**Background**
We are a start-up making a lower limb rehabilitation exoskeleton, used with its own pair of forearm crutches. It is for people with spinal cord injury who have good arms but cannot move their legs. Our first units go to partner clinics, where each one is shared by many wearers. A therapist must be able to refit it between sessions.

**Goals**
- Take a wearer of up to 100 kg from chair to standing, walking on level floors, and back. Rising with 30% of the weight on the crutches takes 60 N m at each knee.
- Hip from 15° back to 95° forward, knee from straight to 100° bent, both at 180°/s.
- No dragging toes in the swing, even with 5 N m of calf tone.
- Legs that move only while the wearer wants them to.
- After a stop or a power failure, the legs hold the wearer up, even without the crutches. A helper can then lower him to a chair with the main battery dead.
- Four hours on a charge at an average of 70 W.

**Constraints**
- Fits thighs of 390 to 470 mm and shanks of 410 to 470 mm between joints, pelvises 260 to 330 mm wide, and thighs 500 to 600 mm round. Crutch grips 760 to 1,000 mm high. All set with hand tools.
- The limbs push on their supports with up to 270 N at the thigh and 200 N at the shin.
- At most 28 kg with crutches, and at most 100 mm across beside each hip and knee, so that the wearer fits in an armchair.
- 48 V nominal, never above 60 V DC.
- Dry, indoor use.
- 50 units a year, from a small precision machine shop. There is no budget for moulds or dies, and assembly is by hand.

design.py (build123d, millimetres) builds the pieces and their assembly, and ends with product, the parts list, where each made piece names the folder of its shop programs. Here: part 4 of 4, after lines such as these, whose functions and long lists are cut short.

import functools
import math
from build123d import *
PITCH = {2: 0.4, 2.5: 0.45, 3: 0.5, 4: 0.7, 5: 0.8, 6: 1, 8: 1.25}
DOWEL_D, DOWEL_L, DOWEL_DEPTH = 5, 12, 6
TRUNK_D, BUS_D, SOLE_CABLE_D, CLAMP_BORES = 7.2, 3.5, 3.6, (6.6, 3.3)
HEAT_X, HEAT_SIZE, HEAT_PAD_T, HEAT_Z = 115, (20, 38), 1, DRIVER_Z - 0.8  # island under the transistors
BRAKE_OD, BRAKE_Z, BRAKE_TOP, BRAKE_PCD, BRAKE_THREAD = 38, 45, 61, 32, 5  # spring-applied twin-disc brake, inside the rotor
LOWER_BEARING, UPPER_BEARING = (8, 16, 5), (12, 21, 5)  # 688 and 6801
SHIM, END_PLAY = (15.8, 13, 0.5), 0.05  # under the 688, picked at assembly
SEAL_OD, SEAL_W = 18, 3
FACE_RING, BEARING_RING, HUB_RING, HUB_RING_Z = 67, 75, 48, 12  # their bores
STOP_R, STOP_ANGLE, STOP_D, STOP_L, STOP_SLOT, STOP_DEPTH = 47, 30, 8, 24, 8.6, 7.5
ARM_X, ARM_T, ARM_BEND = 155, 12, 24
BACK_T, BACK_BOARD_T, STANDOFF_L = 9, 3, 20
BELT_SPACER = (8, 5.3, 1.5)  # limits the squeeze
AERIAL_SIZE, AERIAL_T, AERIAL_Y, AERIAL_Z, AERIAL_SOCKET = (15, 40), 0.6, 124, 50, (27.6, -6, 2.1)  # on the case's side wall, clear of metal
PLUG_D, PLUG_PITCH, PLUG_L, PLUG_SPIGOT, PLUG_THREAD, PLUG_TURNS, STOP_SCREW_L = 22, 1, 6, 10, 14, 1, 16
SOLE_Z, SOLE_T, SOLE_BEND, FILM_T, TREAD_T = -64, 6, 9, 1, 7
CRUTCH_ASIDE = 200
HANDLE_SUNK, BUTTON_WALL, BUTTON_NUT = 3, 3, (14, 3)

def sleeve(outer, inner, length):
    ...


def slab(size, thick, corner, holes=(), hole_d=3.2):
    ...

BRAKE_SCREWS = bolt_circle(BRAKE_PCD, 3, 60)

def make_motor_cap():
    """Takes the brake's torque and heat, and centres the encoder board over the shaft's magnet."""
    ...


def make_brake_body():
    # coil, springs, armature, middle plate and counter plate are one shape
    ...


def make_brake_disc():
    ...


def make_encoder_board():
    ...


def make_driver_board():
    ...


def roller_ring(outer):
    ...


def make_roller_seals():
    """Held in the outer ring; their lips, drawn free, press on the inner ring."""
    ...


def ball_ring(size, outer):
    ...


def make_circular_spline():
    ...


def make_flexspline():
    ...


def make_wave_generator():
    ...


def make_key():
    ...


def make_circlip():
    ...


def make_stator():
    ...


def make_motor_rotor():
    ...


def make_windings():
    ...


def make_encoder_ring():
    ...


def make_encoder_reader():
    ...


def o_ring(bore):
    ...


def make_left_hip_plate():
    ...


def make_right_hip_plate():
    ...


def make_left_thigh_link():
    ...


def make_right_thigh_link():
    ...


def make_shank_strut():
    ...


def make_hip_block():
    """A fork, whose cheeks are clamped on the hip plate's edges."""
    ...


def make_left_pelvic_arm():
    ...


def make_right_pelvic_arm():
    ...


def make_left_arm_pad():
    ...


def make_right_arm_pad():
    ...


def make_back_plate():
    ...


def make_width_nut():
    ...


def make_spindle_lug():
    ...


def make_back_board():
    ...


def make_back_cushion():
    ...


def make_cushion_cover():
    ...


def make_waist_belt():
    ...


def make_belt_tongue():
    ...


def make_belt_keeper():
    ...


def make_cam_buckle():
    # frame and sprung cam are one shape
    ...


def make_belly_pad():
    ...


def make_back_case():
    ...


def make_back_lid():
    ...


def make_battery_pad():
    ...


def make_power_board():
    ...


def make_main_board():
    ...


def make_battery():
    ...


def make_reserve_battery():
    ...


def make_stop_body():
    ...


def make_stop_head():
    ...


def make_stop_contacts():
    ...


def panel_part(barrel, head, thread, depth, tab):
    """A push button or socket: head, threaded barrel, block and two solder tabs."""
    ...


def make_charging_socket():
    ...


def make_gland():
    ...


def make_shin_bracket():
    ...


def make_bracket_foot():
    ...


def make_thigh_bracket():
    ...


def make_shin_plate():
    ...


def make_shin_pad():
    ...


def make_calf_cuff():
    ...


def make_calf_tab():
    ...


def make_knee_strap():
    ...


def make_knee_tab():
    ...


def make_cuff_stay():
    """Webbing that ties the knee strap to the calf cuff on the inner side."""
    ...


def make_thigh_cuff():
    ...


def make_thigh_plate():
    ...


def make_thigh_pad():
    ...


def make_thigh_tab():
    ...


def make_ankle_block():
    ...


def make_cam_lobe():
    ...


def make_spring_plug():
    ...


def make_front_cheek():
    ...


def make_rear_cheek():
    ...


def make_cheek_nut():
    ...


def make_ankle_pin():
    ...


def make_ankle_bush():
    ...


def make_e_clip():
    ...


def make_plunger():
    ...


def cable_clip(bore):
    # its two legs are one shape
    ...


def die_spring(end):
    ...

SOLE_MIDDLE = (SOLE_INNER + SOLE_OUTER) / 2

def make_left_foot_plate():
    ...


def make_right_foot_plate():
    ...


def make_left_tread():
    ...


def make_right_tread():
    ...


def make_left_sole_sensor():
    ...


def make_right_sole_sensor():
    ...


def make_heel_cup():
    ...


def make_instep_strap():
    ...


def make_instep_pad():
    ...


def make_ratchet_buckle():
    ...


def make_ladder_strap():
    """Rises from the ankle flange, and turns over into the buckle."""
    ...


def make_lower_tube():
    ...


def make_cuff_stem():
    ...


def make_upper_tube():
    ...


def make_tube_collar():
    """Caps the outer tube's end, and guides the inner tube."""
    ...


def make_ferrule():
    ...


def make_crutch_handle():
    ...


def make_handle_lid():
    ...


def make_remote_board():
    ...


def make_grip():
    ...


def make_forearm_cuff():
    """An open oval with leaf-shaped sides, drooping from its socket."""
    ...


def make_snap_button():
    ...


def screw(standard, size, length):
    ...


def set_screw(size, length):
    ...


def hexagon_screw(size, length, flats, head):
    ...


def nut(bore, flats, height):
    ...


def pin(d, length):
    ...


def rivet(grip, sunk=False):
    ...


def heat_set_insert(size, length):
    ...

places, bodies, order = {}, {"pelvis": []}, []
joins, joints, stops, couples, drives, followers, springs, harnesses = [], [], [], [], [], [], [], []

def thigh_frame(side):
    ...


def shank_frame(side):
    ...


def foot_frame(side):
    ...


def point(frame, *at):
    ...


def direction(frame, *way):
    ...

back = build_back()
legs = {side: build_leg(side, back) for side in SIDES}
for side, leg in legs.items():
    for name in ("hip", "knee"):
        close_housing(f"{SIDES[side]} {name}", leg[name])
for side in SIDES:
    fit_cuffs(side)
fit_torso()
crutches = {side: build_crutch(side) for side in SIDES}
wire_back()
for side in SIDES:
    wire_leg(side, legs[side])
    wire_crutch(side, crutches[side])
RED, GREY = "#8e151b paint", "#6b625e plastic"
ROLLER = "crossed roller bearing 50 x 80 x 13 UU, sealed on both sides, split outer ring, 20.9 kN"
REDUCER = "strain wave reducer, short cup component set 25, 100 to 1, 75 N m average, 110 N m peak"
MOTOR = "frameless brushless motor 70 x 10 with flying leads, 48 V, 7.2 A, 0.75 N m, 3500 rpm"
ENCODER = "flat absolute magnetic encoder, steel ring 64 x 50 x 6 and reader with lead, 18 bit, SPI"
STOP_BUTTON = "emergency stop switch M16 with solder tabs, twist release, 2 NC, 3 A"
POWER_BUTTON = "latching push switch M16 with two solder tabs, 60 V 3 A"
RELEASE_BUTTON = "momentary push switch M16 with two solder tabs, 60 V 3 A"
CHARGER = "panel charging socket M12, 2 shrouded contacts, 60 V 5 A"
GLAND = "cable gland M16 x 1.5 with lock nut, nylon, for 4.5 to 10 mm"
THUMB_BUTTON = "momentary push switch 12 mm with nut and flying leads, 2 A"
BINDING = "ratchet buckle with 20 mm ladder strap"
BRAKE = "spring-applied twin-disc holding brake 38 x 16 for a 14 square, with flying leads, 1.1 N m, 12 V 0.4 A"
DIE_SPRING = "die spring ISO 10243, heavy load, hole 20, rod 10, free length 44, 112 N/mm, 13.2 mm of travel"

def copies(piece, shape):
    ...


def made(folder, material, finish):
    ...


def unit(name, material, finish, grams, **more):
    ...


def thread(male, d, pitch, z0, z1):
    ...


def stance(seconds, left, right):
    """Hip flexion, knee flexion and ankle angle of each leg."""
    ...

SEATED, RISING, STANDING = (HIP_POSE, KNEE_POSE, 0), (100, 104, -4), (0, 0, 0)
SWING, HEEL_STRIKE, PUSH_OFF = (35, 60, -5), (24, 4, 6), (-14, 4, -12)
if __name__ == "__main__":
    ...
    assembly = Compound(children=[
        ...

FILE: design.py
        *copies("Motor cap", make_motor_cap()),  # Motor cap
        *copies("Encoder board", make_encoder_board()),  # Encoder board
        *copies("Driver board", make_driver_board()),  # Driver board
        *copies("Left hip plate", make_left_hip_plate()),  # Left hip plate
        *copies("Right hip plate", make_right_hip_plate()),  # Right hip plate
        *copies("Left thigh link", make_left_thigh_link()),  # Left thigh link
        *copies("Right thigh link", make_right_thigh_link()),  # Right thigh link
        *copies("Shank strut", make_shank_strut()),  # Shank strut
        *copies("Hip block", make_hip_block()),  # Hip block
        *copies("Left pelvic arm", make_left_pelvic_arm()),  # Left pelvic arm
        *copies("Right pelvic arm", make_right_pelvic_arm()),  # Right pelvic arm
        *copies("Left arm pad", make_left_arm_pad()),  # Left arm pad
        *copies("Right arm pad", make_right_arm_pad()),  # Right arm pad
        *copies("Back plate", make_back_plate()),  # Back plate
        *copies("Width nut", make_width_nut()),  # Width nut
        *copies("Spindle lug", make_spindle_lug()),  # Spindle lug
        *copies("Back board", make_back_board()),  # Back board
        *copies("Back cushion", make_back_cushion()),  # Back cushion
        *copies("Cushion cover", make_cushion_cover()),  # Cushion cover
        *copies("Waist belt", make_waist_belt()),  # Waist belt
        *copies("Belt tongue", make_belt_tongue()),  # Belt tongue
        *copies("Belt keeper", make_belt_keeper()),  # Belt keeper
        *copies("Belly pad", make_belly_pad()),  # Belly pad
        *copies("Back case", make_back_case()),  # Back case
        *copies("Back lid", make_back_lid()),  # Back lid
        *copies("Battery pad", make_battery_pad()),  # Battery pad
        *copies("Power board", make_power_board()),  # Power board
        *copies("Main board", make_main_board()),  # Main board
        *copies("Shin bracket", make_shin_bracket()),  # Shin bracket
        *copies("Thigh bracket", make_thigh_bracket()),  # Thigh bracket
        *copies("Bracket foot", make_bracket_foot()),  # Bracket foot
        *copies("Shin plate", make_shin_plate()),  # Shin plate
        *copies("Shin pad", make_shin_pad()),  # Shin pad
        *copies("Calf cuff", make_calf_cuff()),  # Calf cuff
        *copies("Calf tab", make_calf_tab()),  # Calf tab
        *copies("Knee strap", make_knee_strap()),  # Knee strap
        *copies("Knee tab", make_knee_tab()),  # Knee tab
        *copies("Cuff stay", make_cuff_stay()),  # Cuff stay
        *copies("Thigh cuff", make_thigh_cuff()),  # Thigh cuff
        *copies("Thigh plate", make_thigh_plate()),  # Thigh plate
        *copies("Thigh pad", make_thigh_pad()),  # Thigh pad
        *copies("Thigh tab", make_thigh_tab()),  # Thigh tab
        *copies("Ankle block", make_ankle_block()),  # Ankle block
        *copies("Cam lobe", make_cam_lobe()),  # Cam lobe
        *copies("Spring plug", make_spring_plug()),  # Spring plug
        *copies("Front cheek", make_front_cheek()),  # Front cheek
        *copies("Rear cheek", make_rear_cheek()),  # Rear cheek
        *copies("Cheek nut", make_cheek_nut()),  # Cheek nut
        *copies("Ankle pin", make_ankle_pin()),  # Ankle pin
        *copies("Plunger", make_plunger()),  # Plunger
        *copies("Heel spring", die_spring("heel")),  # Heel spring
        *copies("Toe spring", die_spring("toe")),  # Toe spring
        *copies("Left foot plate", make_left_foot_plate()),  # Left foot plate
        *copies("Right foot plate", make_right_foot_plate()),  # Right foot plate
        *copies("Left tread", make_left_tread()),  # Left tread
        *copies("Right tread", make_right_tread()),  # Right tread
        *copies("Heel cup", make_heel_cup()),  # Heel cup
        *copies("Instep strap", make_instep_strap()),  # Instep strap
        *copies("Instep pad", make_instep_pad()),  # Instep pad
        *copies("Lower tube", make_lower_tube()),  # Lower tube
        *copies("Upper tube", make_upper_tube()),  # Upper tube
        *copies("Cuff stem", make_cuff_stem()),  # Cuff stem
        *copies("Tube collar", make_tube_collar()),  # Tube collar
        *copies("Crutch handle", make_crutch_handle()),  # Crutch handle
        *copies("Handle lid", make_handle_lid()),  # Handle lid
        *copies("Remote board", make_remote_board()),  # Remote board
        *copies("Forearm cuff", make_forearm_cuff()),  # Forearm cuff
        *copies("Joint bearing outer ring", roller_ring(outer=True)),  # Joint bearing outer ring
        *copies("Joint bearing inner ring", roller_ring(outer=False)),  # Joint bearing inner ring
        *copies("Joint bearing seals", make_roller_seals()),  # Joint bearing seals
        *copies("Circular spline", make_circular_spline()),  # Circular spline
        *copies("Flexspline", make_flexspline()),  # Flexspline
        *copies("Wave generator", make_wave_generator()),  # Wave generator
        *copies("Motor stator", make_stator()),  # Motor stator
        *copies("Motor windings", make_windings()),  # Motor windings
        *copies("Motor rotor", make_motor_rotor()),  # Motor rotor
        *copies("Brake body", make_brake_body()),  # Brake body
        *copies("Brake disc", make_brake_disc()),  # Brake disc
        *copies("Lower bearing outer ring", ball_ring(LOWER_BEARING, outer=True)),  # Lower bearing outer ring
        *copies("Lower bearing inner ring", ball_ring(LOWER_BEARING, outer=False)),  # Lower bearing inner ring
        *copies("Upper bearing outer ring", ball_ring(UPPER_BEARING, outer=True)),  # Upper bearing outer ring
        *copies("Upper bearing inner ring", ball_ring(UPPER_BEARING, outer=False)),  # Upper bearing inner ring
        *copies("Joint encoder ring", make_encoder_ring()),  # Joint encoder ring
        *copies("Joint encoder reader", make_encoder_reader()),  # Joint encoder reader
        *copies("Encoder magnet", pin(6, 2.5)),  # Encoder magnet
        *copies("Shaft seal", sleeve(SEAL_OD, UPPER_BEARING[0], SEAL_W)),  # Shaft seal
        *copies("Face O-ring", o_ring(FACE_RING)),  # Face O-ring
        *copies("Bearing O-ring", o_ring(BEARING_RING)),  # Bearing O-ring
        *copies("Hub O-ring", o_ring(HUB_RING)),  # Hub O-ring
        *copies("Bearing shim", sleeve(*SHIM)),  # Bearing shim
        *copies("Shaft key", make_key()),  # Shaft key
        *copies("Circlip", make_circlip()),  # Circlip
        *copies("Stop pin", pin(STOP_D, STOP_L)),  # Stop pin
        *copies("Dowel", pin(DOWEL_D, DOWEL_L)),  # Dowel
        *copies("Thermal pad", slab(HEAT_SIZE, HEAT_PAD_T, 4)),  # Thermal pad
        *copies("Battery", make_battery()),  # Battery
        *copies("Reserve battery", make_reserve_battery()),  # Reserve battery
        *copies("Stop button body", make_stop_body()),  # Stop button body
        *copies("Stop button head", make_stop_head()),  # Stop button head
        *copies("Stop button nut", sleeve(20, 16, 4)),  # Stop button nut
        *copies("Stop button contacts", make_stop_contacts()),  # Stop button contacts
        *copies("Power button", panel_part(16, 18, 15, 26, 7)),  # Power button
        *copies("Power button nut", nut(16, 18, 3)),  # Power button nut
        *copies("Release button", panel_part(16, 18, 15, 26, 7)),  # Release button
        *copies("Release button nut", nut(16, 18, 3)),  # Release button nut
        *copies("Charging socket", make_charging_socket()),  # Charging socket
        *copies("Charging socket nut", nut(12, 15, 3)),  # Charging socket nut
        *copies("Cable gland", make_gland()),  # Cable gland
        *copies("Cable gland nut", nut(16, 22, 5)),  # Cable gland nut
        *copies("Standoff", nut(5, 8, STANDOFF_L)),  # Standoff
        *copies("Cam buckle", make_cam_buckle()),  # Cam buckle
        *copies("Thread insert", sleeve(8, 6, ARM_T)),  # Thread insert
        *copies("Width spindle", hexagon_screw(6, 100, 10, 4)),  # Width spindle
        *copies("Aerial", slab(AERIAL_SIZE, AERIAL_T, 1)),  # Aerial
        *copies("Cable clip", cable_clip(CLAMP_BORES[1])),  # Cable clip
        *copies("Trunk clip", cable_clip(CLAMP_BORES[0])),  # Trunk clip
        *copies("Ankle bush", make_ankle_bush()),  # Ankle bush
        *copies("E-clip", make_e_clip()),  # E-clip
        *copies("Left sole sensor", make_left_sole_sensor()),  # Left sole sensor
        *copies("Right sole sensor", make_right_sole_sensor()),  # Right sole sensor
        *copies("Ratchet buckle", make_ratchet_buckle()),  # Ratchet buckle
        *copies("Ladder strap", make_ladder_strap()),  # Ladder strap
        *copies("Ferrule", make_ferrule()),  # Ferrule
        *copies("Grip", make_grip()),  # Grip
        *copies("Thumb button", panel_part(12, 14, 12, 18, 5)),  # Thumb button
        *copies("Thumb button nut", nut(12, *BUTTON_NUT)),  # Thumb button nut
        *copies("Snap button", make_snap_button()),  # Snap button
        *copies("Insert M3", heat_set_insert(3, 5)),  # Insert M3
        *copies("Belt spacer", sleeve(*BELT_SPACER)),  # Belt spacer
        *copies("Washer M5", sleeve(10, 5.3, 1)),  # Washer M5
        *copies("Washer M6", sleeve(12, 6.4, 1.6)),  # Washer M6
        *copies("Washer M8", sleeve(16, 8.4, 1.6)),  # Washer M8
        *copies("Large washer M5", sleeve(15, 5.3, 1)),  # Large washer M5
        *copies("Lock nut M4", nut(4, 7, 5)),  # Lock nut M4
        *copies("Lock nut M6", nut(6, 10, 7)),  # Lock nut M6
        *copies("Rivet 4x4", rivet(4)),  # Rivet 4x4
        *copies("Rivet 4x8", rivet(8)),  # Rivet 4x8
        *copies("Rivet 4x11", rivet(11, sunk=True)),  # Rivet 4x11
        *copies("Rivet 4x16", rivet(16, sunk=True)),  # Rivet 4x16
        *copies("Rivet 4x27", rivet(27)),  # Rivet 4x27
        *copies("Cap screw M2x5", screw("ISO4762", 2, 5)),  # Cap screw M2x5
        *copies("Cap screw M3x16", screw("ISO4762", 3, 16)),  # Cap screw M3x16
        *copies("Cap screw M3x25", screw("ISO4762", 3, 25)),  # Cap screw M3x25
        *copies("Cap screw M4x40", screw("ISO4762", 4, 40)),  # Cap screw M4x40
        *copies("Cap screw M5x10", screw("ISO4762", 5, 10)),  # Cap screw M5x10
        *copies("Button screw M3x8", screw("ISO7380", 3, 8)),  # Button screw M3x8
        *copies("Button screw M3x10", screw("ISO7380", 3, 10)),  # Button screw M3x10
        *copies("Button screw M4x8", screw("ISO7380", 4, 8)),  # Button screw M4x8
        *copies("Button screw M5x12", screw("ISO7380", 5, 12)),  # Button screw M5x12
        *copies("Button screw M5x16", screw("ISO7380", 5, 16)),  # Button screw M5x16
        *copies("Button screw M5x20", screw("ISO7380", 5, 20)),  # Button screw M5x20
        *copies("Button screw M5x30", screw("ISO7380", 5, 30)),  # Button screw M5x30
        *copies("Button screw M6x16", screw("ISO7380", 6, 16)),  # Button screw M6x16
        *copies("Button screw M6x25", screw("ISO7380", 6, 25)),  # Button screw M6x25
        *copies("Button screw M6x40", screw("ISO7380", 6, 40)),  # Button screw M6x40
        *copies("Tapping screw 2.2x6.5", screw("TAPPING", 2.2, 6.5)),  # Tapping screw 2.2x6.5
        *copies("Tapping screw 2.9x9.5", screw("TAPPING", 2.9, 9.5)),  # Tapping screw 2.9x9.5
        *copies("Tapping screw 2.9x13", screw("TAPPING", 2.9, 13)),  # Tapping screw 2.9x13
        *copies("Length screw", screw("ISO7380", 8, 25)),  # Length screw
        *copies("Thigh length screw", screw("ISO7380", 8, 20)),  # Thigh length screw
        *copies("Arm screw", screw("ISO10642", 6, 25)),  # Arm screw
        *copies("Width screw", screw("ISO4762", 6, 45)),  # Width screw
        *copies("Cover screw", screw("ISO10642", 3, 20)),  # Cover screw
        *copies("Brake screw", screw("ISO10642", 2.5, 6)),  # Brake screw
        *copies("Handle screw", screw("ISO7380", 4, 35)),  # Handle screw
        *copies("Tilt screw", screw("ISO7380", 5, 16)),  # Tilt screw
        *copies("Ankle stop screw", set_screw(6, STOP_SCREW_L)),  # Ankle stop screw
    ])

    product = {
        "name": "Lower limb rehabilitation exoskeleton",
        "yearly": 50,
        "pieces": {
            "Leg body": made("leg_body", "aluminium 6061-T6", "aluminium"),
            "Left cover": made("left_cover", "PA12", RED),
            "Right cover": made("right_cover", "PA12", RED),
            "Joint cap": made("joint_cap", "aluminium 5052-H32", "aluminium"),
            "Trunk clamp": made("trunk_clamp", "PA12", "black plastic"),
            "Trunk clamp mate": made("trunk_clamp_mate", "PA12", "black plastic"),
            "Cable drum": made("cable_drum", "PA12", "black plastic"),
            "Output hub": made("output_hub", "aluminium 7075-T6", "aluminium"),
            "Gear housing": made("gear_housing", "aluminium 6061-T6", "aluminium"),
            "Bearing plate": made("bearing_plate", "aluminium 6061-T6", "aluminium"),
            "Motor housing": made("motor_housing", "aluminium 6061-T6", "aluminium"),
            "Rotor shaft": made("rotor_shaft", "stainless steel 303", "stainless steel"),
            "Rotor carrier": made("rotor_carrier", "aluminium 7075-T6", "aluminium"),
            "Motor cap": made("motor_cap", "aluminium 6061-T6", "aluminium"),
            "Encoder board": made("encoder_board", "FR4", "green"),
            "Driver board": made("driver_board", "FR4", "green"),
            "Left hip plate": made("left_hip_plate", "aluminium 7075-T6", "aluminium"),
            "Right hip plate": made("right_hip_plate", "aluminium 7075-T6", "aluminium"),
            "Left thigh link": made("left_thigh_link", "aluminium 7075-T6", "aluminium"),
            "Right thigh link": made("right_thigh_link", "aluminium 7075-T6", "aluminium"),
            "Shank strut": made("shank_strut", "aluminium 7075-T6", "aluminium"),
            "Hip block": made("hip_block", "aluminium 7075-T6", "aluminium"),
            "Left pelvic arm": made("left_pelvic_arm", "aluminium 5052-H32", "aluminium"),
            "Right pelvic arm": made("right_pelvic_arm", "aluminium 5052-H32", "aluminium"),
            "Left arm pad": made("left_arm_pad", "fabric", "black fabric"),
            "Right arm pad": made("right_arm_pad", "fabric", "black fabric"),
            "Back plate": made("back_plate", "aluminium 7075-T6", "#1c1c1f anodised"),
            "Width nut": made("width_nut", "aluminium 6061-T6", "#1c1c1f anodised"),
            "Spindle lug": made("spindle_lug", "aluminium 6061-T6", "#1c1c1f anodised"),
            "Back board": made("back_board", "aluminium 5052-H32", "aluminium"),
            "Back cushion": made("back_cushion", "foam", "grey foam"),
            "Cushion cover": made("cushion_cover", "fabric", "#453c40 fabric"),
            "Waist belt": made("waist_belt", "fabric", "black fabric"),
            "Belt tongue": made("belt_tongue", "fabric", "black fabric"),
            "Belt keeper": made("belt_keeper", "aluminium 5052-H32", "#1c1c1f anodised"),
            "Belly pad": made("belly_pad", "fabric", "black fabric"),
            "Back case": made("back_case", "PA12", "#232326 paint"),
            "Back lid": made("back_lid", "PA12", "#232326 paint"),
            "Battery pad": made("battery_pad", "foam", "black foam"),
            "Power board": made("power_board", "FR4", "green"),
            "Main board": made("main_board", "FR4", "green"),
            "Shin bracket": made("shin_bracket", "aluminium 6061-T6", "aluminium"),
            "Thigh bracket": made("thigh_bracket", "aluminium 6061-T6", "aluminium"),
            "Bracket foot": made("bracket_foot", "aluminium 6061-T6", "aluminium"),
            "Shin plate": made("shin_plate", "aluminium 5052-H32", "white paint"),
            "Shin pad": made("shin_pad", "fabric", "black fabric"),
            "Calf cuff": made("calf_cuff", "fabric", "black fabric"),
            "Calf tab": made("calf_tab", "fabric", "black fabric"),
            "Knee strap": made("knee_strap", "fabric", "black fabric"),
            "Knee tab": made("knee_tab", "fabric", "black fabric"),
            "Cuff stay": made("cuff_stay", "fabric", "black fabric"),
            "Thigh cuff": made("thigh_cuff", "fabric", "black fabric"),
            "Thigh plate": made("thigh_plate", "aluminium 5052-H32", "black paint"),
            "Thigh pad": made("thigh_pad", "fabric", "black fabric"),
            "Thigh tab": made("thigh_tab", "fabric", "black fabric"),
            "Ankle block": made("ankle_block", "aluminium 7075-T6", "aluminium"),
            "Cam lobe": made("cam_lobe", "stainless steel 420", "stainless steel"),
            "Spring plug": made("spring_plug", "stainless steel 303", "stainless steel"),
            "Front cheek": made("front_cheek", "aluminium 7075-T6", "aluminium"),
            "Rear cheek": made("rear_cheek", "aluminium 7075-T6", "aluminium"),
            "Cheek nut": made("cheek_nut", "aluminium 6061-T6", "aluminium"),
            "Ankle pin": made("ankle_pin", "stainless steel 420", "stainless steel"),
            "Plunger": made("plunger", "stainless steel 420", "stainless steel"),
            "Heel spring": unit(DIE_SPRING, "spring steel", "red paint", 48),
            "Toe spring": unit(DIE_SPRING, "spring steel", "red paint", 48),
            "Left foot plate": made("left_foot_plate", "aluminium 5052-H32", "aluminium"),
            "Right foot plate": made("right_foot_plate", "aluminium 5052-H32", "aluminium"),
            "Left tread": made("left_tread", "rubber", "#2b2830 rubber"),
            "Right tread": made("right_tread", "rubber", "#2b2830 rubber"),
            "Heel cup": made("heel_cup", "aluminium 5052-H32", "aluminium"),
            "Instep strap": made("instep_strap", "fabric", "grey fabric"),
            "Instep pad": made("instep_pad", "fabric", "black fabric"),
            "Lower tube": made("lower_tube", "aluminium 6061-T6", "aluminium"),
            "Upper tube": made("upper_tube", "aluminium 6061-T6", "aluminium"),
            "Cuff stem": made("cuff_stem", "aluminium 6061-T6", "aluminium"),
            "Tube collar": made("tube_collar", "PA12", GREY),
            "Crutch handle": made("crutch_handle", "PA12", "white plastic"),
            "Handle lid": made("handle_lid", "PA12", RED),
            "Remote board": made("remote_board", "FR4", "green"),
            "Forearm cuff": made("forearm_cuff", "PA12", GREY),
            "Joint bearing outer ring": unit(ROLLER, "bearing steel", "ground steel", 156.8),
            "Joint bearing inner ring": unit(ROLLER, "bearing steel", "ground steel", 113.2),
            "Joint bearing seals": unit(ROLLER, "rubber NBR", "black rubber", 2),
            "Circular spline": unit(REDUCER, "cast iron", "grey steel", 120),
            "Flexspline": unit(REDUCER, "alloy steel", "bright steel", 40),
            "Wave generator": unit(REDUCER, "bearing steel", "bright steel", 100),
            "Motor stator": unit(MOTOR, "laminated silicon steel", "steel", 89.2),
            "Motor windings": unit(MOTOR, "copper, potted", "copper", 102.9),
            "Motor rotor": unit(MOTOR, "steel ring with neodymium magnets", "nickel", 71.6),
            "Brake body": unit(BRAKE, "steel, with a copper coil", "nickel", 92,
                               threads=[{"male": False, "d": 2.5, "pitch": PITCH[2.5], "from": [x, y, BRAKE_TOP], "to": [x, y, BRAKE_TOP - BRAKE_THREAD]} for x, y in BRAKE_SCREWS]),
            "Brake disc": unit(BRAKE, "phenolic friction lining", "brown plastic", 4),
            "Lower bearing outer ring": {"bought": "BEARING 688"},
            "Lower bearing inner ring": {"bought": "BEARING 688"},
            "Upper bearing outer ring": {"bought": "BEARING 6801"},
            "Upper bearing inner ring": {"bought": "BEARING 6801"},
            "Joint encoder ring": unit(ENCODER, "stainless steel 430", "dark grey steel", 48),
            "Joint encoder reader": unit(ENCODER, "potted circuit", "black plastic", 5),
            "Encoder magnet": {"bought": "MAGNET 6x2.5"},
            "Shaft seal": unit("rotary shaft lip seal 12 x 18 x 3, NBR", "rubber NBR", "black rubber", 1),
            "Face O-ring": {"bought": "ORING 67x1"},
            "Bearing O-ring": {"bought": "ORING 75x1"},
            "Hub O-ring": {"bought": "ORING 48x1"},
            "Bearing shim": unit("shim ring 13 x 15.8 x 0.5, steel, picked in steps of 0.05", "spring steel", "bright steel", 0.25),
            "Shaft key": unit("parallel key DIN6885 A 3 x 3 x 6, steel C45", "steel C45", "steel", 0.4),
            "Circlip": unit("shaft circlip DIN 471 10 x 1, groove 9.6 x 1.1", "spring steel", "blackened steel", 0.4, flexible=True),
            "Stop pin": unit("hardened dowel pin ISO 8734 8 m6 x 24", "bearing steel", "ground steel", 9.4),
            "Dowel": {"bought": "ISO2338 5x12"},
            "Thermal pad": unit("self-adhesive thermal gap pad 20 x 38 x 1, 3 W/mK", "silicone", "blue rubber", 2),
            "Battery": unit("lithium-ion battery pack 13S3P, 46.8 V 9 Ah, 30 A, with protection board, thermistor and XT60 socket", "lithium cells in a plastic shell", "blue plastic", 2090),
            "Reserve battery": unit("lithium primary battery pack of five CR123A cells, 15 V 1.5 Ah, 3 A pulse, ten years' shelf life, with flying leads", "lithium cells in a plastic shell", "yellow plastic", 92),
            "Stop button body": unit(STOP_BUTTON, "pa6", "yellow plastic", 5, threads=thread(True, 16, 1, -9.5, -0.5)),
            "Stop button head": unit(STOP_BUTTON, "pa6", "red plastic", 6),
            "Stop button nut": unit(STOP_BUTTON, "pa6", "grey plastic", 1.5, threads=thread(False, 16, 1, 0, 4)),
            "Stop button contacts": unit(STOP_BUTTON, "pa6", "grey plastic", 5),
            "Power button": unit(POWER_BUTTON, "stainless steel 304", "stainless steel", 16, threads=thread(True, 16, 1, -15, 0)),
            "Power button nut": unit(POWER_BUTTON, "nickel brass", "nickel", 2.4, threads=thread(False, 16, 1, 0, 3)),
            "Release button": unit(RELEASE_BUTTON, "stainless steel 304", "stainless steel", 16, threads=thread(True, 16, 1, -15, 0)),
            "Release button nut": unit(RELEASE_BUTTON, "nickel brass", "nickel", 2.4, threads=thread(False, 16, 1, 0, 3)),
            "Charging socket": unit(CHARGER, "zinc", "nickel", 7, threads=thread(True, 12, 1, -9, 0)),
            "Charging socket nut": unit(CHARGER, "nickel brass", "nickel", 2, threads=thread(False, 12, 1, 0, 3)),
            "Cable gland": unit(GLAND, "pa6", "black plastic", 6.4, threads=thread(True, 16, 1.5, -8, 0)),
            "Cable gland nut": unit(GLAND, "pa6", "black plastic", 1.3, threads=thread(False, 16, 1.5, 0, 5)),
            "Standoff": unit("hexagon spacer M5 x 20, tapped through, brass", "brass", "nickel", 6, threads=thread(False, 5, 0.8, 0, STANDOFF_L)),
            "Cam buckle": unit("cam buckle for 38 mm webbing, 2.5 kN", "steel", "dark grey steel", 70),
            "Thread insert": unit("solid thread insert M6 in M8 x 12, stainless", "stainless steel 304", "stainless steel", 2, threads=thread(True, 8, PITCH[8], 0, ARM_T) + thread(False, 6, PITCH[6], 0, ARM_T)),
            "Width spindle": {"bought": "ISO4017 M6x100"},
            "Aerial": unit("self-adhesive film aerial 2.4 GHz, 40 x 15, with 100 mm coax and U.FL plug", "PET", "black plastic", 1),
            "Cable clip": unit("P-clip for 3.5 mm cable and an M4 screw, nylon", "pa6", "black plastic", 0.5),
            "Trunk clip": unit("P-clip for 7 mm cable and an M4 screw, nylon", "pa6", "black plastic", 0.7),
            "Ankle bush": unit("flanged plain bush 10 x 12 x 9, flange 18, steel-backed bronze and PTFE", "steel", "zinc steel", 3.4),
            "E-clip": {"bought": "DIN6799 8"},
            "Left sole sensor": unit("force-sensing insole film, left, heel and toe zones, with 3.3 V amplifier and lead", "PET", "black plastic", 35),
            "Right sole sensor": unit("force-sensing insole film, right, heel and toe zones, with 3.3 V amplifier and lead", "PET", "black plastic", 35),
            "Ratchet buckle": unit(BINDING, "aluminium", "aluminium", 24),
            "Ladder strap": unit(BINDING, "TPU", "light grey plastic", 9),
            "Ferrule": unit("rubber crutch ferrule for 19 mm tube", "rubber", "#4a4444 rubber", 70),
            "Grip": unit("rubber hand grip, bore 30, 110 long", "rubber", "black rubber", 38),
            "Thumb button": unit(THUMB_BUTTON, "stainless steel 304", "stainless steel", 5.8, threads=thread(True, 12, 0.75, -12, 0)),
            "Thumb button nut": unit(THUMB_BUTTON, "nickel brass", "nickel", 1, threads=thread(False, 12, 0.75, 0, 3)),
            "Snap button": unit("tube snap button 6 mm, double, for 19 mm tube", "spring steel", "zinc steel", 4.9, flexible=True),
            "Insert M3": {"bought": "INSERT M3x5"},
            "Belt spacer": unit("spacer ring 5.3 x 8 x 1.5, stainless", "stainless steel 304", "stainless steel", 0.3),
            "Washer M5": {"bought": "ISO7089 M5"},
            "Washer M6": {"bought": "ISO7089 M6"},
            "Washer M8": {"bought": "ISO7089 M8"},
            "Large washer M5": unit("large washer ISO 7093 M5, 15 x 1", "stainless steel 304", "stainless steel", 1.2),
            "Lock nut M4": {"bought": "ISO10511 M4"},
            "Lock nut M6": {"bought": "ISO7040 M6"},
            "Rivet 4x4": {"bought": "RIVET 4x4"},
            "Rivet 4x8": {"bought": "RIVET 4x8"},
            "Rivet 4x11": unit("solid rivet 4 mm, countersunk 90 degrees, grip 11, aluminium", "aluminium", "aluminium", 0.6, set=True),
            "Rivet 4x16": unit("solid rivet 4 mm, countersunk 90 degrees, grip 16, aluminium", "aluminium", "aluminium", 0.8, set=True),
            "Rivet 4x27": {"bought": "RIVET 4x27"},
            "Cap screw M2x5": {"bought": "ISO4762 M2x5"},
            "Cap screw M3x16": {"bought": "ISO4762 M3x16"},
            "Cap screw M3x25": {"bought": "ISO4762 M3x25"},
            "Cap screw M4x40": {"bought": "ISO4762 M4x40"},
            "Cap screw M5x10": {"bought": "ISO4762 M5x10"},
            "Button screw M3x8": {"bought": "ISO7380 M3x8"},
            "Button screw M3x10": {"bought": "ISO7380 M3x10"},
            "Button screw M4x8": {"bought": "ISO7380 M4x8"},
            "Button screw M5x12": {"bought": "ISO7380 M5x12"},
            "Button screw M5x16": {"bought": "ISO7380 M5x16"},
            "Button screw M5x20": {"bought": "ISO7380 M5x20"},
            "Button screw M5x30": {"bought": "ISO7380 M5x30"},
            "Button screw M6x16": {"bought": "ISO7380 M6x16"},
            "Button screw M6x25": {"bought": "ISO7380 M6x25"},
            "Button screw M6x40": {"bought": "ISO7380 M6x40"},
            "Tapping screw 2.2x6.5": {"bought": "TAPPING 2.2x6.5"},
            "Tapping screw 2.9x9.5": {"bought": "TAPPING 2.9x9.5"},
            "Tapping screw 2.9x13": {"bought": "TAPPING 2.9x13"},
            "Length screw": {"bought": "ISO7380 M8x25"},
            "Thigh length screw": {"bought": "ISO7380 M8x20"},
            "Arm screw": {"bought": "ISO10642 M6x25"},
            "Width screw": {"bought": "ISO4762 M6x45"},
            "Cover screw": {"bought": "ISO10642 M3x20"},
            "Brake screw": {"bought": "ISO10642 M2.5x6"},
            "Handle screw": {"bought": "ISO7380 M4x35"},
            "Tilt screw": {"bought": "ISO7380 M5x16"},
            "Ankle stop screw": {"bought": "ISO4026 M6x16"},
        },
        "bodies": bodies,
        "joins": joins,
        "joints": joints,
        "stops": stops,
        "couples": couples,
        "drives": drives,
        "followers": followers,
        "springs": springs,
        "harnesses": harnesses,
        "order": order,
        "balances": True,
        # in the swing each foot plate lifts the shank (4.5 kg, over the pivot) and foot (1.5 kg, 50 mm ahead) of a 100 kg wearer
        "tools": [{"on": leg["foot"]["plate"], "at": point(foot_frame(side), side * SOLE_MIDDLE, -12.5, SOLE_Z), "payload_kg": 6} for side, leg in legs.items()],
        "show": [
            {"move": {"left crutch": CRUTCH_ASIDE, "right crutch": CRUTCH_ASIDE}, "seconds": 0.5},
            stance(0.4, RISING, RISING),
            stance(1.3, STANDING, STANDING),
            stance(0.6, SWING, STANDING),
            stance(0.5, HEEL_STRIKE, PUSH_OFF),
            stance(0.6, STANDING, SWING),
            stance(0.5, PUSH_OFF, HEEL_STRIKE),
            stance(0.6, SWING, STANDING),
            stance(0.5, STANDING, STANDING),
            stance(1.2, SEATED, SEATED),
        ],
        # the mass is an estimate: 25 kg, and two crutches
        "spec": {"grams": 26500, "volts": 48, "watts": 70, "run_hours": 4, "loads": [
            # a 100 kg wearer rises from a chair, with 30% of the weight on the crutches
            {"joint": "left knee", "newton_metres": 60},
            {"on": "Shin plate-1", "newtons": 200, "way": direction(shank_frame(1), 0, -1, 0)},
            {"on": "Thigh bracket-1", "newtons": 270, "way": direction(thigh_frame(1), 0, 1, 0)},
        ]},
    }
